We build aluminium welding cells and hire them out to fabricators. We own the cells for their whole life, and our own fitters repair them on the customer's floor.
We need a six-axis arc welding arm, complete with its wire feed and torch, 600 a year.

1. It carries 6 kg at the tool face. That includes the torch, its mounting and its share of the leads, with the centre of mass up to 100 mm beyond the face and 50 mm off its axis.
2. It reaches at least 1.25 m from the base's centre line to the wrist's bending joint, and swings through at least 280° about the base.
3. The wrist bends at least 90° either way from straight. The torch can make a full 360° turn at a joint.
4. The three large joints turn at 90°/s or more, the three wrist joints at 150°/s or more.
5. It returns to a taught point within ±0.2 mm.
6. It feeds soft 1.2 mm aluminium wire at up to 20 m/min without buckling it. Our spools are 270 mm across and 100 mm wide, with a 52 mm bore, and weigh up to 7 kg.
7. It welds at 350 A, 60 % duty, under argon, among spatter and metal dust.
8. It bolts to four M16 studs on a 300 mm square. The tool face follows ISO 9409-1-40-4-M6.
9. A separate 200 V cabinet drives it. Nobody must be able to plug a cabinet cable into the wrong socket.
10. Complete with a full spool, it weighs under 180 kg and can be lifted by crane.
11. After a two-week shutdown it still knows its position.
12. If the control fails or the torch hits something, the arm must not wreck itself.
13. Any joint motor can be changed with the base still bolted down.

**Design reasoning**

**What the arm has to hold up**

The worst pose sets the large joints, so I start with masses. My estimates are 20 kg for the upper arm, 16 for the elbow, 7 for the forearm, 3 for the wrist, 8 for the feeder and its tray, 7 for a full spool and 6 at the tool.

The first question is where the wire starts. A feeder on the floor would take 15 kg off the arm, but soft 1.2 mm aluminium would then be pushed through several metres of liner that bends with every move. I put spool and feeder on the elbow, which leaves 920 mm of free conduit to the torch. The shoulder pays for that.

I choose an upper arm of 560 mm and a forearm of 670 mm, offset 105 mm at the elbow, with the shoulder axis 160 mm ahead of the swivel. Reach is 160 + 560 + √(670² + 105²) = 1,398 mm.

The spool sits 480 mm above the elbow axis, so the shoulder's worst pose is not the straight arm. It is a level upper arm with the forearm about 40° down. The elbow then carries about 141 N m and the shoulder about 455 N m.

**The three large joints**

A parallel link would let the elbow motor sit on the shoulder. But a parallelogram folds flat within 180° and turns weak well before that, and I want about 160° at the elbow, from folded to straight. So each joint gets its own motor.

Play decides the reducer. Three arcminutes in a planetary box would be 1.2 mm at 1.4 m. I buy hollow cycloidal reducers of 59:1 with their own crossed roller bearings, and put a spur pair ahead of them. Tooth play of 0.12 mm on a wheel of 55.5 mm radius shrinks to 0.12 / 55.5 / 59 × 1,398 = 0.05 mm at the wrist. The spur pair also moves the servo to one side and leaves the joint's centre free for wires.

- **Swivel:** 750 W through 168:1 gives 321 N m, counting 80 % efficiency. About 57 kg m² brought to 90°/s in 0.3 s needs 300 N m.
- **Shoulder:** 1 kW through 168:1 gives 427 N m. Holding 455 N m takes 455 × 0.8 / 168 = 2.2 N m of the servo's 3.18, because friction helps. Raising it steadily takes 3.4 N m, 7 % over the continuous rating. The servo can bear that in short lifts only if its root-mean-square torque over a cycle stays below the rating. The reducer is rated at 465 N m, just 2 % above a load that I have estimated without acceleration. So it isn't shown to last: the load has to be worked out from the model's masses, and a larger reducer fitted if it is over.
- **Elbow:** 400 W through 159:1 gives 161 N m against 141.

Base, turntable and shoulder housing are cast iron, where mass does no harm. From the upper arm outward the castings are A356. At 600 a year, sand casting suits these closed, cored shapes. It asks for 1.5° of draft, 3 mm of machining stock and openings to hold the cores, and the service openings do that job. The upper arm's box, about 186 by 79 mm with 6 mm walls, sees only some 7 MPa of bending at its waist under the 1,000 N m drive limit. The weaker sections through its lid openings have still to be worked out.

The arm stands on one side of the shoulder and the elbow comes back to the middle, so the forearm stays in the swivel's plane.

**A wrist with its own motors**

The usual choice is three concentric shafts down the forearm, with bevel gears at the end. It keeps the motors back, but adds gear play at the torch and fills the forearm. Two 100 W servos out at the wrist weigh 0.65 kg each and cost the elbow about 8 N m. I take that, and set the wrist body 65 mm off the bend axis to make room for the twist servo. The last three axes no longer meet in a point, so the controller has a harder sum to solve.

Tool and wrist together need about 18.7 N m at roll and bend. Belts and strain wave reducers of 80:1 give 22 and 21 N m. Twist needs 2.9 N m and has 10, with the servo driving a 50:1 unit directly. The roll unit's bearing takes about 88 N m of its 258.

The collar, forearm hub and wrist housing are turned from 6061, because they hold bearings and reducers in line. In the fork, the bend reducer carries the near side and a 6806 ball bearing on a hollow trunnion the far side.

**Pushing soft wire**

Four grooved rolls share the pull. One spring, squeezed 6 mm at 15 N/mm, draws both pressure arms together with 90 N. Through levers of 29 and 37 mm that pinches the wire with 70 N at each pair. At a friction of 0.2 the rolls can push 4 × 70 × 0.2 = 56 N. Over the 62 mm between the pairs, bare wire would buckle at about 18 N, so brass guide tubes leave only 9 mm bare on either side of each nip. The feeder is live, and stands on an insulating pad with insulating bushes.

**Wires, leads and openings**

The arm's wiring runs through the centres of the first five joints, inside steel or acetal tubes, and parts at plugs in the elbow. Clips on both sides of a joint let it twist over a free length. The welding cables, gas hose and conduit stay outside in sleeves, since they wear out first.

The base has three round sockets with 20, 26 and 17 pins in different patterns. Absolute encoders keep their count from a lithium cell, which is changed from outside.

Assembly starts with reducer and servo on the turntable, then adds the shoulder housing, and bolts both to the base. Upper arm, elbow, forearm and wrist follow, then the harness, the covers and the welding set. For service, the shoulder and elbow servos come out under their side covers, as does the roll servo with its belt. The bend servo comes out under the fork's near cover, and four outside screws free the whole twist drive. The swivel servo is 183 mm long with its pinion and leaves through a hatch opening 188 mm high. That is tight, and I want it tried on the first arm.

**Against the list**

1. Payload: every motor can hold it. Steady lifting in the shoulder's worst pose is 7 % over the continuous rating, so the duty cycle is to be tested. The servo's root-mean-square torque and the reducer's load must be worked out first; above 3.18 N m or 465 N m, a larger servo or reducer is needed. The swivel reducer's bearing sees about 455 + 67 × 9.81 × 0.16 = 560 N m of tilt, which its supplier must confirm.
2. Reach and swing: met, 1,398 mm and 320°.
3. Wrist: the bare wrist bends 140° and 100°, and twist has 400°. With the torch fitted it is only partly met. The controller must keep the torch's tail off the folded fork, and keep roll and twist from winding up the leads together. It must also keep the spool off the base and the floor when the upper arm leans far back. The bend left at each angle of twist has to be worked out; the buyer must say whether it is enough, since more would take a hollow wrist.
4. Speed: met at the servos' rated 3,000 rpm. The slowest large joints reach 107°/s and the slowest wrist joint 169°/s. The higher drive limits, up to 280°/s at the roll, need nearly 5,000 rpm, which the servo supplier must confirm.
5. Repeatability: to be tested.
6. Wire: 250 rpm × 32/40 on a 39 mm groove gives 24 m/min, met. Feeding round a bent conduit is to be tested. The spool fits: its hub is sold for a 52 mm bore, and its axis 181 mm above the tray clears the 135 mm radius.
7. Current: two 35 mm² cables carry 350 × √0.6 / 2 = 136 A each. Their heating and stiffness are to be tested, and so are the gaskets and lip seals against dust. The air-cooled torch is sold for 350 A, but its duty under argon isn't shown: its supplier must confirm 60 %, or a water-cooled one must replace it.
8. Studs and tool face: met, with 18 mm holes on a 300 mm square, and four M6 on a 40 mm circle.
9. Supply and sockets: met, with 200 V servos and three pin patterns that don't mate with each other.
10. Mass: about 164 kg with a full spool, estimated. That is too near 180 kg to count as met before the model's masses are added up. Two M10 eye bolts take 230 kg each in a straight pull, but they sit only 480 mm above the floor. Even folded back until it balances, the arm has its centre of mass about as high as the eyes, by my estimate of the masses, so it can tip over: missed. It needs a stiff lifting frame, bolted on at more than these two points, with its hook above the centre of mass, at a height still to be worked out.
11. Position memory: provided for. The cell's life is to be tested.
12. Faults: buffers stand 3° beyond the limits of the large joints, and the torch's mount tilts 4° and opens the stop circuit. But 4° is only 16 mm at the nozzle, which the swivel at 107°/s and full reach uses up in 6 ms, before the arm can stop: missed at speed. The mount must give further, by an amount to be worked out from the stopping distance. A swivel overrun at 120°/s brings about 125 J, to be tested; the blows at the shoulder's and elbow's stops have to be worked out. Every servo has a spring brake, but roll, bend and twist have no stops, so a runaway there can tear the wiring: missed for those three. Roll and bend need buffered stops, and twist, which passes 360°, a trailing one. Where they fit and what blow they take have to be worked out; the roll's 340° and its overrun leave only 14° for dog and buffers, so its stop will cost travel too. The elbow's stop also guards the spool. With 230° of travel a runaway would bring the spool's centre within 55 mm of the shoulder's axis, so I give the elbow 165°, which ends 6° past straight. At the buffer the centre is still 555 mm from that axis. Less the spool's radius of 135 mm, and 378 mm to the housing's farthest corner, 42 mm stay free at any angle of the shoulder. But once the upper arm leans back more than about 60°, a runaway can still bring the spool down on the base or the floor: missed there. How far the shoulder's rear stop must move in has to be worked out.
13. Motors: every one has its way out, with the hatch to be tried. But a servo takes its brake along, and the arm would drop on the fitter: it must first be pinned upright through its zeroing holes, or slung from a crane if it can't get there. Even at 455 N m the shoulder's 8 mm pin, 108 mm off the axis, takes 4.2 kN, or 84 MPa in shear.

The model that follows doesn't yet have what points 10 and 12 call for, and can't be released without it. The buyer's answer on point 3 must come first too, as it could change the wrist.

design.py (build123d, millimetres) builds the pieces and their assembly, and ends with product, the parts list, where each made piece names the folder of its shop programs. Its other words: bodies: what moves as one, the first standing still; joins: how the copies of a body hold; joints: a tree, each at 0 in the pose drawn; couples: gears, screws, belts and cables; cables: drawn only; order: each copy with the way it comes from, and how far; show: about six seconds of the product at work; stands: false if it is held, hung or bolted down; mounted: what a wall, door or bench holds; yearly: how many are made in a year; spec: the ratings, loads, sizes and flows of such a product; drives: what moves each axis; tools: tool points with their payload; harnesses: wires and cables with their ends, holds and runs, cut to length; tolerances: datums, sizes and fits that matter, by piece. Part 1 of 5:

FILE: design.py
"""Six-axis arc welding arm, 6 kg, with an offset wrist, a four-roll wire feeder and a torch.

Each link is drawn about its own joint: x to the back, y along the shoulder axis (the covers face -y), z up.
An outline is a list of circles (u, v, radius), anticlockwise, joined by their tangents; a negative radius is a hollow bend.
"""

import math
from collections import defaultdict, namedtuple
from functools import cache

from build123d import *


# ---------------------------------------------------------------- axes
AXES = ["swivel", "shoulder", "elbow", "roll", "bend", "twist"]
SHOULDER_OUT, SHOULDER_UP = 160, 450
UPPER_ARM, ELBOW_OFFSET, FOREARM = 560, 105, 670
WRIST_OFFSET, FLANGE_DROP = 65, 150
LEAN, DIP, ROLL, BEND, TWIST = 29, 33, 5, 55, 30
# The bare arm's ranges; the elbow's ends where the spool still clears the shoulder at any angle.
# The controller must also keep the spool off the base and the floor, the torch off the fork when the wrist is folded,
# and roll and twist together from winding the torch's leads tight round the wrist
SWIVEL_RANGE, SHOULDER_RANGE, ELBOW_RANGE = (-160, 160), (LEAN - 150, LEAN + 90), (-65, 100)
ROLL_RANGE, TWIST_RANGE = (-170 - ROLL, 170 - ROLL), (-200 - TWIST, 200 - TWIST)
BEND_RANGE = (BEND - 140, BEND + 100)  # 240 degrees: an offset wrist folds further away from its offset

# ---------------------------------------------------------------- general
DRAFT, STOCK, PRINT = 1.5, 3, 25  # castings: draft, machining stock, length of core prints; the patterns' small inside fillets are left out
LEAD, GASKET_SHEET, GASKET = 0.5, 1.5, 1.2  # lead-in chamfer; a gasket as cut and as squeezed
FIT, EASY_FIT, TIGHT = 0.04, 0.14, 0.015  # clearance of a pilot in a bored and in a milled seat; interference of a bearing or a pin
PITCH = {3: 0.5, 4: 0.7, 5: 0.8, 6: 1, 8: 1.25, 10: 1.5, 12: 1.75, 16: 1.5, 18: 1}  # the last two are fine threads
CLEAR = {3: 3.4, 4: 4.5, 5: 5.5, 6: 6.6, 8: 9, 10: 11, 12: 13}
CAP_HEAD = {3: (5.5, 2.5), 4: (7, 3), 5: (8.5, 4), 6: (10, 5), 8: (13, 6), 10: (16, 8), 12: (18, 10)}  # ISO 4762: head, key
WASHER, UNDERSIZE = 1.6, 0.03  # the last: of the reamer for a pressed pin
DOWEL_POSITION, ARM_DOWEL_POSITION = 0.04, 0.06  # the zone in which a locating dowel's hole lies; in the long upper arm
EDGE_BREAK = 0.3  # of cut edges that a hand meets
DIAMOND_LAND, DIAMOND_THIN, DIAMOND_PLAY = 1, 1.2, 0.01  # a diamond pin's head: its lands, and how far it is under size across its relieved sides and its lands
PLUG_THREAD, PLUG_HEAD, PLUG_SINK = 16, (20, 2.5), 1.5  # blanking plugs
# The axes are zeroed with a pin through two links (1 to 3, and 5) or a key in two notches (4 and 6)
ZERO_PIN, WRIST_ZERO_PIN, ZERO_KEY = 8, 6, 6
SWIVEL_ZERO, ARM_ZERO, BEND_ZERO = [(40, 109)], [(38, 101)], [(0, 33)]  # swivel ahead; upper arm and forearm upright; wrist at a right angle

# ---------------------------------------------------------------- drives
Servo = namedtuple("Servo", "watts torque frame length flange pilot circle screw shaft reach key grams plug")
SERVO_1000 = Servo(1000, 3.18, 80, 160, 8, 70, 90, 5, 19, 35, 6, 3700, (13.8, 9.6, 9))
SERVO_750 = Servo(750, 2.39, 80, 148, 8, 70, 90, 5, 19, 35, 6, 3100, (13.8, 9.6, 9))
SERVO_400 = Servo(400, 1.27, 60, 132, 7, 50, 70, 4, 14, 30, 5, 1700, (9.9, 6.9, 6))
SERVO_100 = Servo(100, 0.32, 40, 102, 5, 30, 46, 3, 8, 25, 3, 650, (9.9, 6.9, 6))
SERVO_PILOT, SOCKET_HIGH, POWER_AT, ENCODER_AT = 2.5, 8, 0.5, 0.86  # sockets: at these shares of the length
Cycloid = namedtuple("Cycloid", "torque d circle body output out_circle out_screw shaft in_circle in_screw tube seal module wheel pinion face motor grams")
LARGE = Cycloid(465, 186, 168, 150, 130, 100, 10, 66, 55, 5, 40, 52, 1.5, 74, 26, 14, 58, 9100)
SMALL = Cycloid(200, 154, 136, 120, 104, 80, 8, 54, 44, 4, 30, 42, 1.25, 70, 26, 12, 53, 6100)
CYCLOID_RATIO, CASE_FLANGE, CASE_DEPTH, OUTPUT_RISE, GEAR_AT = 59, 20, 20, 46, 23  # from the flange's seat
SEAT_SINK, OUTPUT_PILOT, OUTPUT_WALL, SEAL_WIDE, TUBE_LIP = 17, 4, 14, 7, 3
CORD, CORD_GROOVE, CORD_AT = 1.5, (2, 1.15), -10  # a cable tube's O-ring: cord, width and depth of its groove, place under the lip
Wave = namedtuple("Wave", "d flange circle count screw body output rise out_circle out_count")
WAVE_25 = Wave(115, 9, 102, 12, 4, 90, 76, 21, 57, 12)
WAVE_17 = Wave(79, 7, 71, 8, 3, 62, 50, 29, 17, 6)
WAVE_BEND = WAVE_17._replace(out_circle=22, out_count=8)  # the output flanges are tapped and reamed to order
WAVE_DOWELS = [(0, -19), (0, 19)]
WAVE_25_DEPTH, WAVE_25_INPUT, WAVE_25_BORE, WAVE_25_CIRCLE, WAVE_25_ENDS = 27.5, 33.5, 29, 35.5, (42, 35)  # the last: the hollow shaft at input and output
ROLL_RATIO, BEND_RATIO, TWIST_RATIO = 80, 80, 50
BELT_PITCH, BELT_WIDE, BELT_LAND, PULLEY_HUB, PULLEY_RIM, PULLEY_FACE = 3, 6, 0.38, 7, 1, 8
ROLL_BELT, BEND_BELT = (48, 36, 76), (30, 24, 128)  # teeth: driven pulley, motor pulley, belt; only the motor pulleys have flanges
ROLL_PULLEY_HUB, ROLL_SLOT, BEND_SLOT = 2.5, 6, 5
ROLL_PULLEY_PILOT = (46, 3)  # outside and length of the rim that centres the pulley on the reducer's shaft

# ---------------------------------------------------------------- stops
OVERRUN = 3  # degrees from the controller's limits to the buffers
DOG_PLAY = 0.1  # of the dowels in a dog: they take the blow, and needn't locate it
STOP_PIN, STOP_PIN_AT, STOP_SEAT, STOP_SLEEVE, STOP_LUG = (25, 60), 163, 192, (55, 30), 44  # swivel: a lug under the turntable meets a sleeved pin
LARGE_PAD, PAD_LEVER, BLOCK_THICK = (60, 30, 20), 114, 40  # shoulder: the upper arm's flanks meet a block on the far side
BLOCK_SCREWS, BLOCK_DOWELS = [(88, -147), (113, -147)], [(66, -180), (138, -147)]
SMALL_PAD, DOG_HALF, DOG_THICK, DOG_GRIP, CASE_SINK = (20, 18, 15), 44, 20, 10, 10  # elbow: a lug in the upper arm meets a dog; its half angle is over the pads

# ---------------------------------------------------------------- base and turntable
FOOT, FOOT_THICK, ANCHORS, ANCHOR_HOLE = 360, 18, 300, 18
BASE_TOP, BASE_R, BASE_WALL = 205, 132, 7
BOX_FACE, BOX_WIDE, BOX_TOP, PLATE_Z = 200, 200, 172, 98
PLATE_SIZE, PLATE_THICK, WINDOW = (190, 136), 4, (160, 108)
SWIVEL_SEAT, TABLE_TOP, TABLE_THICK, SWIVEL_MOTOR = 225, 250, 18, -20

# ---------------------------------------------------------------- shoulder
NEAR, FAR, SEAT = -125, 77, 60  # cover face, far face and reducer seat of shoulder and elbow
IRON_WALL, WALL, RIM = 7, 6, 16
HUB_R, HUB_FROM, SHOULDER_R, SHOULDER_FOOT = 120, -15, 110, TABLE_TOP - SHOULDER_UP
SHOULDER_SIDE = [(0, 0, SHOULDER_R), (-8, -196, 10), (311, -196, 10), (291, -178, 30)]
BULGE_SIDE, BULGE_Y = [(248, 20, 52), (85, 52, 20), (85, -160, 20), (280, -160, 20)], (-92, 42)
BULGE_PAD, BULGE_PAD_Y = [(238, 71, 4), (182, 71, 4), (182, 62, 4), (238, 62, 4)], (-86, 20)
POST_X, POST_Y, POST_R, POST_Z = 137, (-115, 60), 14, (-12, 31)
SHOULDER_MOTOR = -60  # the cover's lean, and the way from the axis to the servo
SHOULDER_LID = [(0, 0, 92), (134, -50, 40), (134, 50, 40)]  # along that lean
SHOULDER_LID_SCREWS = [(-83, 0), (20, -82.5), (20, 82.5), (110, -81.5), (110, 81.5), (165, -41), (165, 41)]
HATCH, HATCH_Y, HATCH_THICK, HATCH_RIM = [(258, 18, 40), (172, 48, 10), (172, -148, 10), (288, -148, 10)], 71, 2, 14  # the swivel servo's way out
HATCH_SCREWS = [(170, 50), (250, 51), (291, 10), (291, -70), (290, -150), (230, -151), (170, -150), (169, -83), (169, -17)]

# ---------------------------------------------------------------- upper arm
ARM_NEAR, ARM_FAR = 80, 160  # far face
ARM_SIDE = [(0, 0, 109), (2593, 330, -2500), (0, UPPER_ARM, 97), (-2593, 330, -2500)]
ARM_STEP_R, ARM_STEP = 122, 1.5  # relief for the elbow's swing
ARM_LID = [(0, 0, 79), (0, 95, 62)]
ARM_LID_SCREWS = [(0, -71), (71, 0), (-71, 0), (54, 100), (-54, 100), (0, 149)]

# ---------------------------------------------------------------- elbow
ELBOW_SIDE = [(0, 0, 95), (139, -52, 43), (139, 52, 43)]
ELBOW_TOP, ELBOW_TOP_Y = [(86, 146, 26), (-80, 154, 26), (-80, 60, 26), (150, 72, 26)], 60
NOSE, NOSE_HALF, NOSE_LONG, NOSE_BORE = -118, 77, 34, 110
ELBOW_LID = [(0, 0, 92), (139, -52, 40), (139, 52, 40)]
ELBOW_LID_SCREWS = [(-85, 0), (0, 85), (0, -85), (91, 85), (91, -85), (172, 50), (172, -50)]
LUG_X, LUG_R, LUG_FROM, LUGS = (-10, 85), 10, 118, {"near": (-69, 160), "far": (41, 182)}  # y and top of the feeder's bosses
SOCKET_X, SOCKET_Z = -98, -26

# ---------------------------------------------------------------- forearm
COLLAR_END, COLLAR_R, COLLAR_CIRCLE, ROLL_SEAT = -163, 64, 136, -132
HUB_END, FOREARM_FLANGE_R, TUBE_CIRCLE, TUBE_PILOT, TUBE_FLANGE = -195, 62, 108, 78, 11
TUBE_R, TUBE_WALL, FORK_CIRCLE, FORK_FLANGE_R = (43, 41.5, 44), 5, 102, 57
ROLL_MOTOR = 235  # way from the roll axis to its servo, from +y toward +z
FORK_LONG, FORK_HALF, FORK_GAP, CROTCH, CHEEK_FLOOR = 190, 50, 35, 120, 43
CROTCH_R, CROTCH_HALF = 8, 44  # beyond its flat the crotch is rounded off, and clears the foot of the folded wrist
FORK_SIDE = [(0, 0, 58), (60, -154, -100), (187, -48, 6), (187, 48, 6), (60, 154, -100)]
FORK_LID = [(0, 0, 56.5), (60, -154, -101.5), (183, -46.5, 6), (183, 46.5, 6), (60, 154, -101.5)]
FORK_WELL = [(0, 0, 44), (170, -33, 9.5), (170, 33, 9.5)]
FORK_LID_SCREWS = [(-51.5, 0), (0, 51.5), (0, -51.5), (85, 48), (85, -48), (168, 48), (168, -48)]

# ---------------------------------------------------------------- wrist
WRIST_HALF, WRIST_FOOT, WRIST_HUB_R, WRIST_PLUG = 33, -88, 43, (-44, 62)
WRIST_SIDE = [(-50, 58, 21), (-72, 53, 26), (-82, -66, 16), (-45, -66, 16)]
HOUSING_R, HOUSING_FLANGE_R, HOUSING_FLOOR, HOUSING_LONG, HOUSING_PILOT = 43.5, 47, 14, 56, 86
HOUSING_RELIEF = 0.3  # the housing bears on its pilot's end, under the screws, and its flange stays clear
FLANGE_D, FLANGE_PILOT, FLANGE_RECESS, FLANGE_CIRCLE = 60, 50, 25, 40  # ISO 9409-1-40-4-M6
BEARING = (30, 42, 7)  # 6806

# ---------------------------------------------------------------- wire feeder, in the tray's frame
TRAY_UP, TRAY_TILT, SHEET, BRACKET_OUT = 333, 14, 3, 14
TRAY_ENDS, TRAY_DEEP, TRAY_SCREWS = (-312, 150), (72, 60), [(-173, -52), (61, -48)]
FEEDER_AT, SPOOL_AT, VALVE_AT, TRAY_CLIP = (-172, 68), (120, 181), (-278, -40), (-188, -27)
FEED_MODULE, FEED_PINION, FEED_GEAR, FEED_FACE = 1, 32, 40, 8
ROLL_SPAN, ROLL_WIDE, ROLL_BORE, ROLL_PLAY, WIRE = 62, 9.5, 22, 0.5, 1.2  # the rolls float, and centre themselves on the wire
PLATE_FACE, FEEDER_THICK, ANGLE_THICK, PAD_THICK = -38, 10, 4, 3
PIVOT, LEVER_PIN, GUIDE_X, FEEDER_BOLTS = (68, 68), (58, 97), 68, [(-29, -26), (29, -26), (0, 39)]
GUIDE_D, GUIDE_BORE, GUIDE_TIP, NIP_GAP = 5, 2, (3.6, 4), 9  # guide tubes: the last is the bare wire between a tip and its nip
SPOOL_D, SPOOL_WIDE, SPOOL_BORE, STAND_Y, STAND_THICK = 270, 100, 52, 47, 5

# ---------------------------------------------------------------- torch, from the tool flange
SENSOR_D, SENSOR_HIGH, BRACKET_PAD = 62, 18, 10
SENSOR_BODY, SENSOR_PLATE, SENSOR_GRIP, SENSOR_BALL, SENSOR_TILT = 9, 6, 3, 12, 4  # under the wrapping; the last is degrees
NECK_X, NECK_BEND_Z, NECK_END, NECK_ANGLE, NECK_R, NECK_TAIL = -45, -122, -185, 32, 40, 70
NECK_D, NECK_BORE, CLAMP_Z, CLAMP_LONG = 20, 8, -155, 30
NOZZLE_D, NOZZLE_END, STICK_OUT, TORCH_D, TORCH_LONG, WIRE_LINER = 21, 47, 12, 36, 100, 4  # the body ends inside the sleeve

Lid = namedtuple("Lid", "rim crown flange high slope edge wall screws screw")


# ================================================================ outlines and features
WAYS = {"+X": Vector(1, 0, 0), "-X": Vector(-1, 0, 0), "+Y": Vector(0, 1, 0), "-Y": Vector(0, -1, 0), "+Z": Vector(0, 0, 1), "-Z": Vector(0, 0, -1)}
UP, DOWN = (Align.CENTER, Align.CENTER, Align.MIN), (Align.CENTER, Align.CENTER, Align.MAX)
FLIP = Rot(180, 0, 0)
CENTRE = [(0, 0)]
DRILL_POINT = math.tan(math.radians(20))

# A machined feature. kind: face, pocket (spots is an outline), recess, bore (a fit), back (behind a flange), drill, ream or tap. out: the way out of the metal.
# level: where a face lies, or where the others begin. spots: the two other coordinates, in the order x, y, z.
Cut = namedtuple("Cut", "name kind out level spots d depth", defaults=(0, 2 * STOCK))


def sign(out):
    return 1 if out[0] == "+" else -1


def opposite(out):
    return "+-"[out[0] == "+"] + out[1]


def point(out, level, spot=(0, 0)):
    k = "XYZ".index(out[1])
    return Vector(*spot[:k], level, *spot[k:])


def site(out, level, spot=(0, 0), turn=0):
    """A place on a face: z points out of it, and x lies at the angle turn among the spots."""
    return Location(Plane(point(out, level, spot), point(out, 0, polar(1, turn)), WAYS[out]))


def polar(r, angle, about=(0, 0)):
    return about[0] + r * math.cos(math.radians(angle)), about[1] + r * math.sin(math.radians(angle))


def ring(d, count, first=0, about=(0, 0)):
    return [polar(d / 2, first + 360 * k / count, about) for k in range(count)]


def grid(wide, high, about=(0, 0)):
    return [(about[0] + a * wide / 2, about[1] + b * high / 2) for a, b in ((1, 1), (-1, 1), (-1, -1), (1, -1))]


def oblong(wide, high, r, about=(0, 0)):
    return [(*spot, r) for spot in grid(wide - 2 * r, high - 2 * r, about)]


def sector(inner, outer, start, end, back=0, r=2):
    """The outline of a piece of a ring between two angles; its ends are set back from them."""
    corner = lambda radius, angle, way: (*polar(radius, angle + way * math.degrees(math.asin((r + back) / radius))), r)
    near, far = inner + r + 0.02, outer - r + 0.02
    return [corner(near, start, 1), corner(far, start, 1), (0, 0, outer), corner(far, end, -1), corner(near, end, -1), (0, 0, -inner)]


def tangents(circles):
    """The outward direction, in degrees, of the straight that leaves each circle."""
    pairs = zip(circles, circles[1:] + circles[:1])
    return [math.degrees(math.atan2(b[1] - a[1], b[0] - a[0]) - math.acos((a[2] - b[2]) / math.dist(a[:2], b[:2]))) for a, b in pairs if a != b]


def inset(circles, by, least=3):
    """The outline moved inward; its corners keep the least radius."""
    normals, moved = tangents(circles), []
    for k, (u, v, r) in enumerate(circles):
        if r < 0 or r - by >= least:
            moved.append((u, v, r - by))
        else:
            half = (normals[k] - normals[k - 1]) % 360 / 2
            moved.append((*polar((r - by - least) / math.cos(math.radians(half)), normals[k - 1] + half, (u, v)), least))
    return moved


def swung(spots, angle, about=(0, 0)):
    return [(*polar(s[1], angle + 90, polar(s[0], angle, about)), *s[2:]) for s in spots]


def outline(circles):
    """The sketch inside a string drawn round the circles."""
    normals = tangents(circles)
    with BuildSketch() as sketch:
        if not normals:
            with Locations(circles[0][:2]):
                Circle(circles[0][2])
        else:
            with BuildLine():
                for k, (u, v, r) in enumerate(circles):
                    come, go, following = normals[k - 1], normals[k], circles[(k + 1) % len(circles)]
                    arc = (go - come) % 360 if r > 0 else -((come - go) % 360)
                    if r:
                        ThreePointArc(*(polar(r, come + arc * f, (u, v)) for f in (0, 0.5, 1)))
                    Line(polar(r, go, (u, v)), polar(following[2], go, following[:2]))
            make_face()
    return sketch.sketch


def laid(circles, axis, level):
    plane = {"X": Plane.YZ.offset(level), "Y": Plane.XZ.offset(-level), "Z": Plane.XY.offset(level)}[axis]
    return (plane * outline(circles)).face()


def slab(circles, start, end, axis="Y"):
    with BuildPart() as part:
        extrude(laid(circles, axis, start), abs(end - start), WAYS["+" + axis] * math.copysign(1, end - start))
    return part.part


def drafted(circles, start, end, edge=0, axis="Y", slope=DRAFT):
    """An outline that narrows from start to end, with the far edge rounded."""
    way = WAYS["+" + axis] * math.copysign(1, end - start)
    with BuildPart() as part:
        extrude(laid(circles, axis, start), abs(end - start), way)
        draft([f for f in part.faces() if abs(f.normal_at().dot(way)) < 0.5], Plane(point("+" + axis, start), z_dir=way), slope)
        if edge:
            fillet(part.faces().sort_by(Axis((0, 0, 0), way))[-1].edges(), edge)
    return part.part


def parted(circles, near, far, edges=(0, 0), parting=0, slope=DRAFT):
    """A body that is drafted both ways from its parting."""
    with BuildPart() as part:
        add(drafted(circles, parting, near, edges[0], slope=slope))
        add(drafted(circles, parting, far, edges[1], slope=slope))
    return part.part


def blended(body, other, radius):
    """Two cast forms, with a fillet in the corner between them."""
    with BuildPart() as part:
        add(body)
        add(other)
        fillet(new_edges(body, other, combined=part.part), radius)
    return part.part


def turned(profile, place=Location()):
    """A body of revolution about z through the corners (radius, z), or (radius, z, chamfer)."""
    with BuildPart() as part:
        with BuildSketch(Plane(place * Location(Plane.XZ))):
            with BuildLine():
                Polyline(*chamfered(profile), close=True)
            make_face()
        revolve(axis=Axis.Z.located(place))
    return part.part


def chamfered(profile):
    corners = []
    for k, (r, z, *size) in enumerate(profile):
        for other in (profile[k - 1], profile[(k + 1) % len(profile)]) if size else (None,):
            f = size[0] / math.dist((r, z), other[:2]) if size else 0
            corners.append((r + f * (other[0] - r), z + f * (other[1] - z)) if size else (r, z))
    return corners


def sleeve(bore, d, start, end):
    return [(bore / 2, start), (d / 2, start), (d / 2, end), (bore / 2, end)]


def tap_drill(cut):
    """Diameter and depth of the hole under a thread."""
    return round(cut.d - PITCH[cut.d] + 0.01, 1), cut.depth + 2 * PITCH[cut.d]


def cutters(cuts):
    """The metal that the features take away."""
    solids = []
    for cut in cuts:
        r, way = cut.d / 2, sign(cut.out)
        if cut.kind in ("face", "pocket"):
            solids.append(slab(cut.spots, cut.level, cut.level + way * cut.depth * (1 if cut.kind == "face" else -1), cut.out[1]))
            continue
        if cut.kind == "back":
            solids.append(turned(sleeve(cut.d, 2 * cut.d, -cut.depth, 0), site(cut.out, cut.level)))
            continue
        wall = [(r, -cut.depth), (r, 0)]
        if cut.kind == "tap":
            core, deep = tap_drill(cut)
            wall = [(core / 2, -deep), (core / 2, -cut.depth), *wall]
        if cut.kind == "ream":
            wall = [(r - 0.1, -cut.depth - 1), (r - 0.1, -cut.depth), *wall]
        if cut.kind == "bore":
            wall = [(r, -cut.depth), (r, -LEAD), (r + LEAD, 0)]
        cone = wall[0][0] * DRILL_POINT * (cut.kind in ("drill", "ream", "tap"))
        tool = turned([(0, wall[0][1] - cone), *wall, (0, 0)])
        solids += [site(cut.out, cut.level, spot) * tool for spot in cut.spots]
    return solids


def machined(blank, cuts):
    with BuildPart() as part:
        add(blank)
        for cut in cuts:
            add(cutters([cut]), mode=Mode.SUBTRACT)
    return part.part


def cored(outside, *cores):
    with BuildPart() as part:
        add(outside)
        for core in cores:
            add(core, mode=Mode.SUBTRACT)
    return part.part


SHOULDER = Pos(-SHOULDER_OUT, 0, SHOULDER_UP)
ARM = SHOULDER * Rot(0, -LEAN, 0)
ELBOW = ARM * Pos(0, 0, UPPER_ARM) * Rot(0, LEAN - DIP, 0)
COLLAR = ELBOW * Pos(0, 0, ELBOW_OFFSET)
TUBE = COLLAR * Rot(ROLL, 0, 0)
FORK = TUBE * Pos(-FOREARM, 0, 0)
WRIST = FORK * Rot(0, 90 - BEND, 0)
TOOL = WRIST * Pos(-WRIST_OFFSET, 0, -FLANGE_DROP) * Rot(0, 0, TWIST)


# ================================================================ outer forms of the castings, with their machining stock
def centres(unit):
    return unit.module * (unit.wheel + unit.pinion) / 2


def chamber(unit):
    """Diameter of the gear chamber, and its depth under the reducer's seat."""
    return round(unit.module * (unit.wheel + 2)) + 5, GEAR_AT + unit.face + unit.in_screw + 2


def gear_block(unit, servo, angle):
    return [(0, 0, chamber(unit)[0] / 2 + 8), (*polar(centres(unit), angle), servo.circle / 2 + 12)]


def gear_hollow(unit, out, seat):
    """The cast steps in which a reducer's seat, bore and gear chamber are machined."""
    steps = ((unit.d + 4, -STOCK), (unit.body, CASE_DEPTH + 1 - STOCK), (chamber(unit)[0], chamber(unit)[1] - STOCK))
    wall, top = [], SEAT_SINK + 2 * STOCK
    for d, deep in steps:
        wall, top = wall + [(d / 2 - STOCK + 0.5, top), (d / 2 - STOCK - 0.5, -deep)], -deep
    return turned([(0, wall[0][1]), *wall, (0, top)], site(out, seat))


def output_hollow(unit, out, face, spot=(0, 0)):
    """The cast recess that takes a reducer's output side, with a pad for its pilot."""
    r, pad, floor = unit.d / 2 + 5, OUTPUT_PILOT + STOCK, OUTPUT_PILOT - 1
    return turned([(0, pad), (unit.output / 2 + 4.5, pad), (unit.output / 2 + 5, floor), (r, floor), (r + 1, floor + 32), (0, floor + 32)], site(out, face, spot))


def stop_lug():
    """The lug in the upper arm's elbow recess, which the dog's pads meet beyond the ends of the travel."""
    dog, clear = DIP - LEAN, DOG_HALF + OVERRUN
    lug = sector(SMALL.output / 2 + 8, SMALL.d / 2 + 9, dog - ELBOW_RANGE[0] + clear, dog - ELBOW_RANGE[1] - clear + 360)
    return drafted(swung(lug, 0, (0, UPPER_ARM)), ARM_SEAT, SEAT + CASE_FLANGE + DOG_THICK - SMALL_PAD[1])


@cache
def base_outside():
    with BuildPart() as bell:
        with BuildSketch(Plane.XZ) as section:
            Polygon((0, 10), (BASE_R + 36, 10), (BASE_R + 4, 70), (BASE_R, BASE_TOP + STOCK), (0, BASE_TOP + STOCK), align=None)
            fillet(section.vertices().sort_by_distance((BASE_R, 70))[0], 90)
        revolve(axis=Axis.Z)
        add(drafted(oblong(120, BOX_WIDE + 8, 10, (BOX_FACE + 6 - 60, 0)), -STOCK, BOX_TOP + 4, 6, "Z"))
        add(drafted(oblong(FOOT, FOOT, 30), -STOCK, FOOT_THICK, 4, "Z"))
        add(drafted([(BASE_R - 10, 0, 34), (STOP_PIN_AT, 0, 30)], BOX_TOP, STOP_SEAT + STOCK, 0, "Z"))
        add(output_hollow(LARGE, "+Z", SWIVEL_SEAT - OUTPUT_RISE), mode=Mode.SUBTRACT)
    return bell.part


# Ahead, the turntable's far edge is flush with the shoulder's far face, so that the upper arm passes it on the way to its stop
TABLE_PLAN = [(150, 66, 14), (0, 0, BASE_R + 8), (-130, FAR + 20, -20), (-166, FAR - 14, 14), (-166, -114, 14), (0, 0, BASE_R + 8), (150, -114, 14)]


@cache
def turntable_outside():
    under = TABLE_TOP - TABLE_THICK
    with BuildPart() as table:
        add(blended(drafted(TABLE_PLAN, TABLE_TOP + STOCK, under, 3, "Z"), drafted([(0, 0, BASE_R)], under + 1, SWIVEL_SEAT - SEAT_SINK - STOCK, 0, "Z"), 3))
        add(drafted(gear_block(LARGE, SERVO_750, SWIVEL_MOTOR), TABLE_TOP + STOCK, SWIVEL_SEAT + LARGE.motor + STOCK, 0, "Z"))
        wide = round(2 * STOP_PIN_AT * math.sin(math.radians(SWIVEL_RANGE[1] + OVERRUN)) - STOP_SLEEVE[0]) + 2
        add(drafted(oblong(STOP_LUG, wide, 4, (3 - STOP_PIN_AT, 0)), TABLE_TOP + STOCK, STOP_SEAT + 5, 0, "Z"))  # the stop's lug, and its web to the hub
        add(drafted(oblong(STOP_LUG, wide - 10, 4, (-BASE_R, 0)), under + 1, SWIVEL_SEAT - SEAT_SINK + 4, 0, "Z"))
        add(gear_hollow(LARGE, "-Z", SWIVEL_SEAT), mode=Mode.SUBTRACT)
    return table.part


def post(x, y, r, low, high, root):
    """An upright boss with a web that runs along y to the wall at root."""
    lean = (abs(y - root) + r) * math.tan(math.radians(DRAFT))
    tip = y + math.copysign(r, y - root)
    web = [(x - r - lean, root, 0), (x, y, r), (x + r + lean, root, 0)]
    with BuildPart() as boss:
        add(slab(web if y < root else web[::-1], low - lean, high + lean, "Z"))
        with BuildSketch(Plane.YZ.offset(x)):
            with BuildLine():
                Polyline((root, low - lean), (tip, low), (tip, high), (root, high + lean), close=True)
            make_face()
        extrude(amount=2 * r, both=True, mode=Mode.INTERSECT)
    return boss.part


FLANK = tangents(ARM_SIDE)[0]
STOP_FACES = ((LEAN - SHOULDER_RANGE[0] + OVERRUN + 180 - FLANK, -90), (LEAN - SHOULDER_RANGE[1] - OVERRUN + 360 + FLANK, 90))  # the way that the arm's flank faces, and runs from there


def on_block(face, lever, behind=0):
    """A spot on a face of the shoulder's stop block, or behind it."""
    normal, run = face
    return polar(lever, normal + run, polar(ARM_SIDE[0][2] + LARGE_PAD[2] + behind, normal))


BLOCK_APEX = (ARM_SIDE[0][2] + LARGE_PAD[2] + 5) * math.tan(math.radians(STOP_FACES[0][0] - STOP_FACES[1][0]) / 2)
BLOCK_ENDS = [on_block(face, PAD_LEVER + LARGE_PAD[0] / 2 + more, 5) for face, more in zip(STOP_FACES, (0, 4))]
BLOCK_SIDE = [(*spot, 5) for spot in (on_block(STOP_FACES[0], BLOCK_APEX, 5), BLOCK_ENDS[0], (BLOCK_ENDS[1][0], BLOCK_ENDS[0][1]), BLOCK_ENDS[1])]


@cache
def shoulder_outside():
    body = blended(parted(SHOULDER_SIDE, NEAR + 1, FAR - 2, (9, 9)), parted(BULGE_SIDE, *BULGE_Y, (16, 16)), 4)
    with BuildPart() as shoulder:
        add(body)
        add(parted([(0, 0, HUB_R)], HUB_FROM, FAR + STOCK, (8, 0)))
        add(drafted(swung(SHOULDER_LID, SHOULDER_MOTOR), NEAR + 4, NEAR - STOCK))
        add(drafted(inset(HATCH, -1), 20, FAR - 1))
        add(drafted(BLOCK_SIDE, FAR - 8, FAR + STOCK))
        add(parted(BULGE_PAD, *BULGE_PAD_Y, (1, 1)))
        for y, root in zip(POST_Y, BULGE_Y):
            add(post(POST_X, y, POST_R, POST_Z[0], POST_Z[1] + 2, root * 0.95))
        add(gear_hollow(LARGE, "+Y", SEAT), mode=Mode.SUBTRACT)
    return shoulder.part


ARM_PARTING, ARM_SEAT = (ARM_NEAR + ARM_FAR) / 2, SEAT + OUTPUT_RISE
ARM_ENDS = ((LARGE, (0, 0), 0), (SMALL, (0, UPPER_ARM), 180))  # reducer, its axis, turn of the lid


@cache
def arm_outside():
    with BuildPart() as arm:
        add(parted(ARM_SIDE, ARM_NEAR, ARM_FAR - 1, (8, 14), ARM_PARTING))
        for unit, axis, turn in ARM_ENDS:
            add(drafted(swung(ARM_LID, turn, axis), ARM_FAR - 4, ARM_FAR + STOCK))
            add(output_hollow(unit, "-Y", ARM_SEAT, axis), mode=Mode.SUBTRACT)
        add(stop_lug())
    return arm.part


@cache
def elbow_outside():
    with BuildPart() as nose:  # a rounded square that carries the collar and runs out into the ridge
        for x, half, r in ((NOSE - 2 * STOCK, NOSE_HALF - 1, 42), (NOSE + NOSE_LONG, NOSE_HALF - 1, 42), (NOSE + 2 * NOSE_LONG, ELBOW_TOP_Y - 4, 30)):
            rise = NOSE_HALF + 2 - (NOSE_HALF - half) / 3
            corners = [(u, v, r) for u, v in grid(2 * (half - r), 2 * (rise - r), (0, ELBOW_OFFSET))]
            add(laid([corners[0], (0, ELBOW_OFFSET + rise + 1.5, 0), *corners[1:3], (0, ELBOW_OFFSET - rise - 1.5, 0), corners[3]], "X", x))
        loft(ruled=True)
        add(parted(oblong(200, 240, 5, (NOSE - STOCK - 1 + 100, ELBOW_OFFSET)), -90, 90), mode=Mode.INTERSECT)
    with BuildPart() as elbow:
        add(parted(ELBOW_SIDE, NEAR - STOCK, FAR - 3, (0, 8)))
        add(parted(ELBOW_TOP, -ELBOW_TOP_Y + 2, ELBOW_TOP_Y - 2, (14, 14)))
        add(nose.part)
        add(drafted([(0, 0, 89)], SEAT, FAR + STOCK))
        add(parted(oblong(40, 44, 4, (SOCKET_X - STOCK + 20, SOCKET_Z)), -22, 22, (3, 3)))
        for y, top in LUGS.values():
            for x in LUG_X:
                add(post(x, y, LUG_R, LUG_FROM, top + 2, -50 if y < 0 else 0))
        add(gear_hollow(SMALL, "+Y", SEAT), mode=Mode.SUBTRACT)
    return elbow.part


TUBE_END = FORK_LONG - FOREARM


@cache
def tube_outside():
    root, tip = HUB_END - TUBE_FLANGE - 1, TUBE_END + TUBE_FLANGE + 1
    with BuildPart() as tube:
        with BuildSketch() as section:
            with BuildLine():
                waist = ThreePointArc((root - 2.5, TUBE_R[0]), (root - 90, TUBE_R[1]), (tip + 2, TUBE_R[2]))
                Polyline(waist @ 1, (tip, FORK_FLANGE_R), (TUBE_END - 2, FORK_FLANGE_R), (TUBE_END - 8, 0), (HUB_END + 8, 0), (HUB_END + 2, FOREARM_FLANGE_R), (root, FOREARM_FLANGE_R), waist @ 0)
            make_face()
            fillet([section.vertices().sort_by_distance(waist @ end)[0] for end in (0, 1)], 3)
        revolve(axis=Axis.X)
    return tube.part


@cache
def fork_outside():
    return parted(FORK_SIDE, -FORK_HALF - 2, FORK_HALF + 2)


@cache
def wrist_outside():
    with BuildPart() as wrist:
        add(parted(WRIST_SIDE, -WRIST_HALF + 1, WRIST_HALF - 1, (14, 14)))
        add(parted([(0, 0, WRIST_HUB_R), (-55, 30, 15), (-55, -55, 15)], -WRIST_HALF + 3, WRIST_HALF - 3, (4, 4)))
        add(parted([(0, 0, WRIST_HUB_R - 3)], -WRIST_HALF - 2, WRIST_HALF + 2))
        add(drafted([(*WRIST_PLUG, PLUG_HEAD[0] / 2 + 3)], -10, -WRIST_HALF + 0.5, 1))
        add(turned([(0, -4), (HOUSING_FLANGE_R, -2), (HOUSING_FLANGE_R, 8), (HOUSING_FLANGE_R - 4, 15), (26, 24), (0, 25)], Pos(-WRIST_OFFSET, 0, WRIST_FOOT)))
    return wrist.part


SHOULDER_COVER = Lid(SHOULDER_LID, inset(SHOULDER_LID, 17), 6, 40, 12, 6, 4, SHOULDER_LID_SCREWS, 5)
ELBOW_COVER = Lid(ELBOW_LID, inset(ELBOW_LID, 15), 6, 24, 20, 6, 4, ELBOW_LID_SCREWS, 5)
ARM_COVER = Lid(ARM_LID, inset(ARM_LID, 16), 6, 22, 20, 6, 4, ARM_LID_SCREWS, 5)
FORK_COVER = Lid(FORK_LID, [(0, 0, 45), (174, -35, 6), (174, 35, 6)], 4, 23, 30, 4, 4, FORK_LID_SCREWS, 4)


def crown(lid, wall, low, edge):
    lean = math.tan(math.radians(lid.slope))
    with BuildPart() as part:
        for z in (low, lid.high - wall):
            add(laid(inset(lid.crown, wall * math.hypot(1, lean) + (z - lid.flange) * lean, edge + 1.5), "Z", z))
        loft(ruled=True)
        fillet(part.faces().sort_by(Axis.Z)[-1].edges(), edge)
    return part.part


def cover_outside(lid):
    """A cover lies on z = 0: a flat rim and a crown."""
    return blended(drafted(lid.rim, -2, lid.flange, 1.5, "Z"), crown(lid, 0, lid.flange - 1, lid.edge), 3)


def cover_room(lid):
    return crown(lid, lid.wall, -3, 1.5)


# ================================================================ joints 1 to 3: what the castings share
BOSS = 8  # height of the bosses on a gear block


def motor_spots(unit, servo, angle):
    return ring(servo.circle, 4, angle + 45, polar(centres(unit), angle))


def case_cuts(unit, servo, out, seat, angle):
    """The reducer's seat and the gear chamber from one side, the servo's pad from the other."""
    way, back, (room, deep), motor = sign(out), opposite(out), chamber(unit), polar(centres(unit), angle)
    pad = seat - way * unit.motor
    return [
        Cut("hub face", "face", out, seat + way * SEAT_SINK, [(0, 0, unit.d / 2 + 40)]),
        Cut("flange seat", "recess", out, seat + way * SEAT_SINK, CENTRE, unit.d + 4, SEAT_SINK),
        Cut("reducer bore", "bore", out, seat, CENTRE, unit.body, CASE_DEPTH + 1),
        Cut("gear chamber", "recess", out, seat - way * (CASE_DEPTH + 1), CENTRE, room, deep - CASE_DEPTH - 1),
        Cut("seal bore", "bore", out, seat - way * deep, CENTRE, unit.seal, SEAL_WIDE),
        Cut("tube hole", "recess", out, seat - way * (deep + SEAL_WIDE), CENTRE, unit.tube + 3, unit.motor - deep - SEAL_WIDE + STOCK + 1),
        Cut("reducer screws", "tap", out, seat, ring(unit.circle, 8, angle + 22.5), 8, 17),
        Cut("grease holes", "tap", out, seat - way * deep, [polar(unit.seal / 2 + 12, angle + turn) for turn in (-110, -150)], 6, unit.motor - deep + STOCK + 2),
        Cut("servo pad", "pocket", back, pad - way * (STOCK + 1), swung(oblong(servo.frame + 6, servo.frame + 6, 10), angle, motor), 0, STOCK + 1),
        Cut("servo pilot", "bore", back, pad, [motor], servo.pilot, SERVO_PILOT + 1),
        Cut("pinion room", "recess", back, pad + way * (SERVO_PILOT + 1), [motor], round(unit.module * (unit.pinion + 2)) + 4, unit.motor - CASE_DEPTH - SERVO_PILOT - 1),
        Cut("servo screws", "tap", back, pad, motor_spots(unit, servo, angle), servo.screw, 2 * servo.screw),
    ]


def output_cuts(unit, out, face, rim, axis):
    """The pilot for a reducer's output, and behind it the face for its screws."""
    way = sign(out)
    floor = face + way * OUTPUT_PILOT
    return [
        Cut("pilot pad", "recess", out, rim, [axis], unit.output + 14, abs(rim - floor)),
        Cut("output pilot", "bore", out, floor, [axis], unit.output, OUTPUT_PILOT),
        Cut("tube lip", "recess", out, face, [axis], unit.tube + 9, TUBE_LIP),
        Cut("cable hole", "recess", out, face - way * TUBE_LIP, [axis], unit.tube, OUTPUT_WALL + STOCK),
        Cut("output screws", "drill", out, face, ring(unit.out_circle, 8, 22.5, axis), CLEAR[unit.out_screw], OUTPUT_WALL + STOCK + 1),
        Cut("output dowel", "ream", out, face, [polar(unit.out_circle / 2, 0, axis)], 6, 8),
        Cut("screw face", "recess", opposite(out), face - way * (OUTPUT_WALL + STOCK + 1), [axis], unit.out_circle + 20, STOCK + 1),
    ]


def gear_metal(unit, servo, angle, bosses):
    """What the core leaves round a reducer's seat."""
    pad = SEAT - unit.motor
    with BuildPart() as metal:
        add(drafted([(0, 0, unit.d / 2 + 7)], FAR + 9, SEAT - 26, 4))
        add(slab([(0, 0, unit.d / 2 + 13)], SEAT - 7, FAR + 9))
        add(drafted(gear_block(unit, servo, angle), FAR, pad - STOCK, 3))
        for boss in bosses:
            add(drafted(boss, SEAT - 20, pad - BOSS))
    return metal.part


def plug_cuts(out, level, spot, wall):
    return [
        Cut("plug seat", "recess", out, level + sign(out), [spot], PLUG_HEAD[0] + 1, PLUG_SINK + 1),
        Cut("plug", "tap", out, level - sign(out) * PLUG_SINK, [spot], PLUG_THREAD, wall),
    ]


def zero_notch(out, level, inner, outer, depth):
    return Cut("zero notch", "pocket", out, level, [(r, 0, ZERO_KEY / 2) for r in (inner, outer + ZERO_KEY)], 0, depth)


def named(cuts, name, which=0):
    return [cut for cut in cuts if cut.name == name][which]


# ================================================================ base
BASE_SEAT = SWIVEL_SEAT - OUTPUT_RISE
BASE_ROOF = BASE_SEAT - OUTPUT_WALL - STOCK
BASE_CUTS = [
    Cut("foot", "face", "-Z", 0, oblong(2 * BOX_FACE + 30, FOOT + 10, 10)),
    Cut("anchors", "drill", "-Z", 0, grid(ANCHORS, ANCHORS), ANCHOR_HOLE, FOOT_THICK + 2),
    Cut("locating holes", "ream", "-Z", 0, [(-ANCHORS / 2 - 10, y) for y in (-110, 110)], 12, FOOT_THICK + 2),
    Cut("rim", "face", "+Z", BASE_TOP, [(0, 0, BASE_R + 5)]),
    *output_cuts(LARGE, "+Z", BASE_SEAT, BASE_TOP, (0, 0)),
    Cut("stop seat", "recess", "+Z", STOP_SEAT + STOCK + 1, [(STOP_PIN_AT, 0)], STOP_SLEEVE[0] + 5, STOCK + 1),
    Cut("stop pin", "ream", "+Z", STOP_SEAT, [(STOP_PIN_AT, 0)], STOP_PIN[0] - UNDERSIZE, STOP_PIN[1] - STOP_SLEEVE[1]),
    Cut("zero pin", "ream", "+Z", BASE_TOP, SWIVEL_ZERO, ZERO_PIN, 10),
    Cut("post face", "recess", "-Z", BASE_ROOF - 1, [(76, 20)], 22, 2),
    Cut("cable post", "tap", "-Z", BASE_ROOF + 1, [(76, 20)], 6, 12),
    Cut("plate face", "face", "+X", BOX_FACE, oblong(BOX_WIDE + 20, BOX_TOP + 20, 5, (0, BOX_TOP / 2)), 0, 8),
    Cut("plate screws", "tap", "+X", BOX_FACE, [(y, PLATE_Z + z) for y in (-88, 88) for z in (-60, 0, 60)], 5, 11),
]


@cache
def base_room():
    with BuildPart() as room:
        with BuildSketch(Plane.XZ) as section:
            inner, well = BASE_R - BASE_WALL, LARGE.d / 2 + 6 + BASE_WALL
            corners = [(inner + 35, 9), (inner + 4, 68), (inner, BASE_TOP - 9), (well + 1, BASE_TOP - 9), (well - 1, BASE_ROOF)]
            Polygon((0, -5), (inner + 36, -5), *corners, (0, BASE_ROOF), align=None)
            for corner, radius in zip(corners[1:], (97, 6, 6, 6)):
                fillet(section.vertices().sort_by_distance(corner)[0], radius)
        revolve(axis=Axis.Z)
        add(drafted(oblong(110, BOX_WIDE - 8, 6, (BOX_FACE - RIM + 1 - 55, 0)), -5, BASE_ROOF - 3, 4, "Z"))
        add(drafted([(STOP_PIN_AT - 2, 0, 18)], BASE_ROOF, BASE_ROOF - 10, 3, "Z"), mode=Mode.SUBTRACT)
        add(drafted([(*SWIVEL_ZERO[0], 14)], BASE_TOP, BASE_TOP - 19, 0, "Z"), mode=Mode.SUBTRACT)
    return room.part


def base_window():
    return slab(oblong(*WINDOW, 12, (0, PLATE_Z)), BOX_FACE - RIM - 10, BOX_FACE + 10, "X")


def make_base():
    return machined(cored(base_outside(), base_room(), base_window()), BASE_CUTS)


# ================================================================ turntable
TABLE_BOLTS, TABLE_DOWELS = [(-146, -102), (-146, -35), (-146, 52), (144, -102), (147, -25), (144, 52)], [(-148, -64), (147, 15)]
TABLE_GRIP = TABLE_THICK - 2
TABLE_CUTS = [
    *case_cuts(LARGE, SERVO_750, "-Z", SWIVEL_SEAT, SWIVEL_MOTOR),
    Cut("bolt faces", "recess", "-Z", TABLE_TOP - TABLE_THICK - 1, TABLE_BOLTS, 20, 3),
    Cut("shoulder bolts", "drill", "+Z", TABLE_TOP, TABLE_BOLTS, CLEAR[10], TABLE_THICK + 1),
    Cut("dowels", "ream", "+Z", TABLE_TOP, TABLE_DOWELS, 6, 8),
    Cut("zero pin", "ream", "-Z", SWIVEL_SEAT - SEAT_SINK, SWIVEL_ZERO, ZERO_PIN, TABLE_TOP - SWIVEL_SEAT + SEAT_SINK + STOCK + 1),
]
TABLE_ISLAND = inset(gear_block(LARGE, SERVO_750, SWIVEL_MOTOR), -1)


def make_turntable():
    with BuildPart() as table:
        add(turntable_outside())
        with BuildSketch(Plane.XY.offset(TABLE_TOP)):
            add(outline(inset(TABLE_PLAN, -5)))
            add(outline(TABLE_ISLAND), mode=Mode.SUBTRACT)
        extrude(amount=2 * STOCK, mode=Mode.SUBTRACT)
    return machined(table.part, TABLE_CUTS)


# ================================================================ shoulder housing
SHOULDER_POST = (42, 26)
SHOULDER_CUTS = [
    Cut("cover face", "face", "-Y", NEAR, swung(inset(SHOULDER_LID, -2), SHOULDER_MOTOR)),
    Cut("cover screws", "tap", "-Y", NEAR, swung(SHOULDER_LID_SCREWS, SHOULDER_MOTOR), 5, 11),
    *case_cuts(LARGE, SERVO_1000, "+Y", SEAT, SHOULDER_MOTOR),
    Cut("cable post", "tap", "-Y", SEAT - LARGE.motor - BOSS, [SHOULDER_POST], 6, 12),
    Cut("hatch seat", "pocket", "+Y", FAR, inset(HATCH, -2), 0, FAR - HATCH_Y),
    Cut("hatch screws", "tap", "+Y", HATCH_Y, HATCH_SCREWS, 5, 11),
    Cut("stop seat", "face", "+Y", FAR, inset(BLOCK_SIDE, -2)),
    Cut("stop screws", "tap", "+Y", FAR, BLOCK_SCREWS, 12, 23),
    Cut("stop dowels", "ream", "+Y", FAR, BLOCK_DOWELS, 12 - UNDERSIZE, 22),
    Cut("zero pin", "ream", "+Y", FAR, ARM_ZERO, ZERO_PIN, 10),
    Cut("foot", "face", "-Z", SHOULDER_FOOT, oblong(400, 240, 5, (SHOULDER_OUT, -25)), 0, 8),
    Cut("foot bolts", "tap", "-Z", SHOULDER_FOOT, swung(TABLE_BOLTS, 0, (SHOULDER_OUT, 0)), 10, 21),
    Cut("dowels", "ream", "-Z", SHOULDER_FOOT, swung(TABLE_DOWELS, 0, (SHOULDER_OUT, 0)), 6, 9),
    Cut("eye seats", "recess", "+Z", POST_Z[1] + 4, [(POST_X, y) for y in POST_Y], 2 * POST_R + 4, 4),
    Cut("eye bolts", "tap", "+Z", POST_Z[1], [(POST_X, y) for y in POST_Y], 10, 20),
]


@cache
def shoulder_core():
    with BuildPart() as core:
        add(parted(inset(SHOULDER_SIDE, IRON_WALL, 9), NEAR + 1 + IRON_WALL, FAR - 2 - IRON_WALL, (4, 4)))
        add(parted(inset(BULGE_SIDE, IRON_WALL), BULGE_Y[0] + IRON_WALL, BULGE_Y[1] - IRON_WALL, (9, 9)))
        add(drafted(inset(HATCH, IRON_WALL), 20, HATCH_Y - RIM))
        add(drafted(inset(HATCH, -4), FAR, HATCH_Y - RIM), mode=Mode.SUBTRACT)
        add(drafted(inset(HATCH, HATCH_RIM - 0.5), HATCH_Y - RIM - 2, FAR + PRINT))
        add(slab(oblong(400, 60, 1, (SHOULDER_OUT, SHOULDER_FOOT)), -140, 140), mode=Mode.SUBTRACT)
        add(drafted(swung(SHOULDER_LID, SHOULDER_MOTOR), NEAR, NEAR + RIM, 3), mode=Mode.SUBTRACT)
        add(gear_metal(LARGE, SERVO_1000, SHOULDER_MOTOR, [[(*SHOULDER_POST, 10)]]), mode=Mode.SUBTRACT)
        add(drafted(swung(inset(SHOULDER_LID, 18), SHOULDER_MOTOR), NEAR + RIM + 2, NEAR - PRINT))
        add(parted(oblong(260, 66, 6, (SHOULDER_OUT + 2, SHOULDER_FOOT + 4)), NEAR + 12, FAR - 8.5, (4, 4)))
        for spot, r in zip(BLOCK_DOWELS, (14, 15)):  # the bosses behind the stop block
            add(drafted([(*spot, r), (*BLOCK_SCREWS[0], r)], FAR, FAR - 33), mode=Mode.SUBTRACT)
    return core.part


def make_shoulder_housing():
    return machined(cored(shoulder_outside(), shoulder_core()), SHOULDER_CUTS)


# ================================================================ upper arm
ARM_CLIPS, ARM_EARTH, ARM_CLIP_Y = [(17, 116), (17, UPPER_ARM - 116)], (-25, 104), 130
ARM_CUTS = [
    Cut("elbow relief", "recess", "-Y", ARM_NEAR - 1, [(0, UPPER_ARM)], 2 * ARM_STEP_R, ARM_STEP + 1),
    *output_cuts(LARGE, "-Y", ARM_SEAT, ARM_NEAR - 1, (0, 0)),
    *output_cuts(SMALL, "-Y", ARM_SEAT, ARM_NEAR + 1, (0, UPPER_ARM)),
    *[Cut("lid face", "face", "+Y", ARM_FAR, swung(inset(ARM_LID, -2), turn, axis)) for _, axis, turn in ARM_ENDS],
    *[Cut("lid screws", "tap", "+Y", ARM_FAR, swung(ARM_LID_SCREWS, turn, axis), 5, 12) for _, axis, turn in ARM_ENDS],
    Cut("zero pins", "ream", "-Y", ARM_NEAR, [swung(ARM_ZERO, turn, axis)[0] for _, axis, turn in ARM_ENDS], ZERO_PIN, ARM_SEAT + OUTPUT_WALL + STOCK + 2 - ARM_NEAR),
    Cut("clip faces", "recess", "+Y", ARM_CLIP_Y + STOCK, [*ARM_CLIPS, ARM_EARTH], 24, STOCK),
    Cut("clips and earth", "tap", "+Y", ARM_CLIP_Y, [*ARM_CLIPS, ARM_EARTH], 6, 12),
]

@cache
def arm_core():
    with BuildPart() as core:
        add(parted(inset(ARM_SIDE, WALL), ARM_NEAR + WALL + 1, ARM_FAR - 1 - WALL, (4, 8), ARM_PARTING))
        add(drafted(oblong(8, UPPER_ARM - 160, 3, (0, UPPER_ARM / 2)), ARM_NEAR, ARM_NEAR + 24, 2), mode=Mode.SUBTRACT)  # rib
        for unit, axis, turn in ARM_ENDS:
            add(drafted([(*axis, unit.d / 2 + 18)], ARM_NEAR, ARM_SEAT + OUTPUT_WALL + STOCK, 4), mode=Mode.SUBTRACT)
            add(drafted(swung(ARM_LID, turn, axis), ARM_FAR, ARM_FAR - RIM - 1, 3), mode=Mode.SUBTRACT)
            add(drafted(swung(inset(ARM_LID, 15), turn, axis), ARM_FAR - RIM - 3, ARM_FAR + PRINT))
            add(drafted(swung([(32, 82, 10), (*ARM_ZERO[0], 10)], turn, axis), ARM_NEAR, ARM_SEAT + OUTPUT_WALL + STOCK + 1), mode=Mode.SUBTRACT)
        for way in (-1, 1):  # the flanks are thick where they meet the stop
            add(drafted(oblong(30, 100, 5, (way * 101, PAD_LEVER - 8)), ARM_NEAR, ARM_PARTING - 2), mode=Mode.SUBTRACT)
        for spot in (*ARM_CLIPS, ARM_EARTH):
            add(drafted([(*spot, 10)], ARM_NEAR, ARM_CLIP_Y + 2), mode=Mode.SUBTRACT)
    return core.part


def make_upper_arm():
    return machined(cored(arm_outside(), arm_core()), ARM_CUTS)


# ================================================================ elbow housing
def belt_centres(belt):
    large, small, teeth = belt
    run = BELT_PITCH * (teeth - (large + small) / 2) / 4
    return run + math.sqrt(run**2 - (BELT_PITCH * (large - small) / math.pi) ** 2 / 8)


ELBOW_BOSS_Y, ELBOW_WALL_Y = SEAT - SMALL.motor - BOSS, 58
ELBOW_POSTS, ROLL_FOOT_SCREWS = [(6, -46), (140, 48)], [(-46, 31), (-46, 11)]
JUNCTION_AT, JUNCTION_SIZE, BOARD_EDGE, BOARD_THICK = (139, -22), (46, 76), 6, 1.6
JUNCTION_POSTS = grid(*(size - 2 * BOARD_EDGE for size in JUNCTION_SIZE), JUNCTION_AT)
Shell = namedtuple("Shell", "flange square thread rear")  # box-mounting sockets to MIL-DTL-5015: shells 28, 20 and 14S
SHELL_28 = Shell(50.8, 39.67, 44.45, 41)
SOCKETS = {"power": SHELL_28, "wrist power": SHELL_28, "signal": Shell(38.1, 29.36, 31.75, 28.5), "feeder": Shell(30.2, 23.01, 22.2, 19)}
ELBOW_ZERO = swung(ARM_ZERO, -90)
ROLL_BELT_X, GAUGE_PORT_Z = ROLL_SEAT + WAVE_25_INPUT + ROLL_PULLEY_HUB + PULLEY_RIM + PULLEY_FACE / 2, 80  # a tension gauge reaches the belt through the port
ELBOW_CUTS = [
    Cut("cover face", "face", "-Y", NEAR, ELBOW_SIDE),
    Cut("cover screws", "tap", "-Y", NEAR, ELBOW_LID_SCREWS, 5, 11),
    *case_cuts(SMALL, SERVO_400, "+Y", SEAT, 0),
    Cut("cable post", "tap", "-Y", ELBOW_BOSS_Y, ELBOW_POSTS[:1], 6, 12),
    Cut("bracket screws", "tap", "-Y", ELBOW_BOSS_Y, ROLL_FOOT_SCREWS, 5, 11),
    Cut("rear cable post", "tap", "+Y", FAR - 2, ELBOW_POSTS[1:], 6, FAR - ELBOW_WALL_Y),
    Cut("board posts", "tap", "+Y", FAR - 2, JUNCTION_POSTS, 4, FAR - ELBOW_WALL_Y),
    Cut("zero pin", "ream", "+Y", FAR - 2, ELBOW_ZERO, ZERO_PIN, 11),
    *plug_cuts("+Y", NOSE_HALF - 1, (ROLL_BELT_X - 2, GAUGE_PORT_Z), 9),
    Cut("collar face", "face", "-X", NOSE, oblong(170, 170, 5, (0, ELBOW_OFFSET))),
    Cut("collar bore", "bore", "-X", NOSE, [(0, ELBOW_OFFSET)], NOSE_BORE, RIM + 1),
    Cut("collar screws", "tap", "-X", NOSE, ring(COLLAR_CIRCLE, 8, 22.5, (0, ELBOW_OFFSET)), 6, 12),
    Cut("socket face", "pocket", "-X", SOCKET_X - STOCK - 1, oblong(56, 56, 9, (0, SOCKET_Z)), 0, STOCK + 1),
    Cut("socket hole", "recess", "-X", SOCKET_X, [(0, SOCKET_Z)], SOCKETS["feeder"].rear + 1, 20),
    Cut("socket screws", "tap", "-X", SOCKET_X, grid(*[SOCKETS["feeder"].square] * 2, (0, SOCKET_Z)), 3, 6),
    *[Cut("boss tops", "pocket", "+Z", top + 5, oblong(140, reach, 9, (sum(LUG_X) / 2, y + LUG_R + 0.5 - reach / 2)), 0, 5) for (y, top), reach in zip(LUGS.values(), (30, 60))],
    *[Cut("feeder screws", "tap", "+Z", top, [(x, y) for x in LUG_X], 6, 15) for y, top in LUGS.values()],
]


@cache
def elbow_core():
    with BuildPart() as nose:
        for x, half, rise, r in ((NOSE + RIM, NOSE_HALF - 7, NOSE_HALF - 5, 36), (NOSE + NOSE_LONG - 2, NOSE_HALF - 7, NOSE_HALF - 5, 36), (NOSE + 2 * NOSE_LONG - 2, ELBOW_TOP_Y - 11, NOSE_HALF - 12, 24)):
            add(laid(oblong(2 * half, 2 * rise, r, (0, ELBOW_OFFSET)), "X", x))
        loft(ruled=True)
    with BuildPart() as core:
        add(parted(inset(ELBOW_SIDE, WALL), NEAR + RIM, FAR - 3 - WALL, (4, 4)))
        add(parted(inset(ELBOW_TOP, WALL), -ELBOW_TOP_Y + 2 + WALL, ELBOW_TOP_Y - 2 - WALL, (8, 8)))
        add(nose.part)
        add(gear_metal(SMALL, SERVO_400, 0, [[(*ELBOW_POSTS[0], 10)], [(*spot, 10) for spot in ROLL_FOOT_SCREWS]]), mode=Mode.SUBTRACT)
        for spot in (*JUNCTION_POSTS, ELBOW_POSTS[1]):
            add(drafted([(*spot, 7)], FAR, ELBOW_WALL_Y), mode=Mode.SUBTRACT)
        add(drafted([(*ELBOW_ZERO[0], 11)], FAR, ELBOW_WALL_Y), mode=Mode.SUBTRACT)
        add(drafted(inset(ELBOW_LID, 14), NEAR + RIM + 2, NEAR - PRINT))
        add(turned([(0, -RIM - 2), (NOSE_BORE / 2 - STOCK, -RIM - 2), (NOSE_BORE / 2 - STOCK, PRINT), (0, PRINT + 3)], site("-X", NOSE, (0, ELBOW_OFFSET))))
    return core.part


def make_elbow_housing():
    return machined(cored(elbow_outside(), elbow_core()), ELBOW_CUTS)


# ================================================================ forearm tube and fork
FORK_BOLTS, FORK_DOWELS = ring(FORK_CIRCLE, 4, 45), [(0, -46), (0, 46)]
TUBE_BORE = 2 * (TUBE_R[1] - TUBE_WALL)
TUBE_CUTS = [
    Cut("root face", "face", "+X", HUB_END, [(0, 0, FOREARM_FLANGE_R + 3)]),
    Cut("pilot", "bore", "+X", HUB_END, CENTRE, TUBE_PILOT, 5),
    Cut("root flange", "back", "+X", HUB_END - TUBE_FLANGE + 1, CENTRE, 2 * TUBE_R[0] + 8, 5),
    Cut("root screws", "drill", "+X", HUB_END, ring(TUBE_CIRCLE, 8, 22.5), CLEAR[5], TUBE_FLANGE),
    Cut("tip face", "face", "-X", TUBE_END, [(0, 0, FORK_FLANGE_R + 3)]),
    Cut("tip flange", "back", "-X", TUBE_END + TUBE_FLANGE - 1, CENTRE, 2 * TUBE_R[2] + 2, 5),
    Cut("tip screws", "drill", "-X", TUBE_END, FORK_BOLTS, CLEAR[6], TUBE_FLANGE),
    Cut("dowels", "ream", "-X", TUBE_END, FORK_DOWELS, 5, 5.5),
]


def tube_core():
    r, long = TUBE_BORE / 2, HUB_END - TUBE_END
    return turned([(0, -PRINT - 2), (r, -PRINT), (r, long + PRINT), (0, long + PRINT + 2)], site("+X", TUBE_END))


def make_forearm_tube():
    return machined(cored(tube_outside(), tube_core()), TUBE_CUTS)


BEND_MOTOR = belt_centres(BEND_BELT)
BEND_PLATE_SCREWS = [(BEND_MOTOR + x, z) for x in (-12, 12) for z in (-36, 36)]
TRUNNION_D, TRUNNION_SCREWS, FORK_CLIP = 34, ring(46, 4, 45), (92, 9)
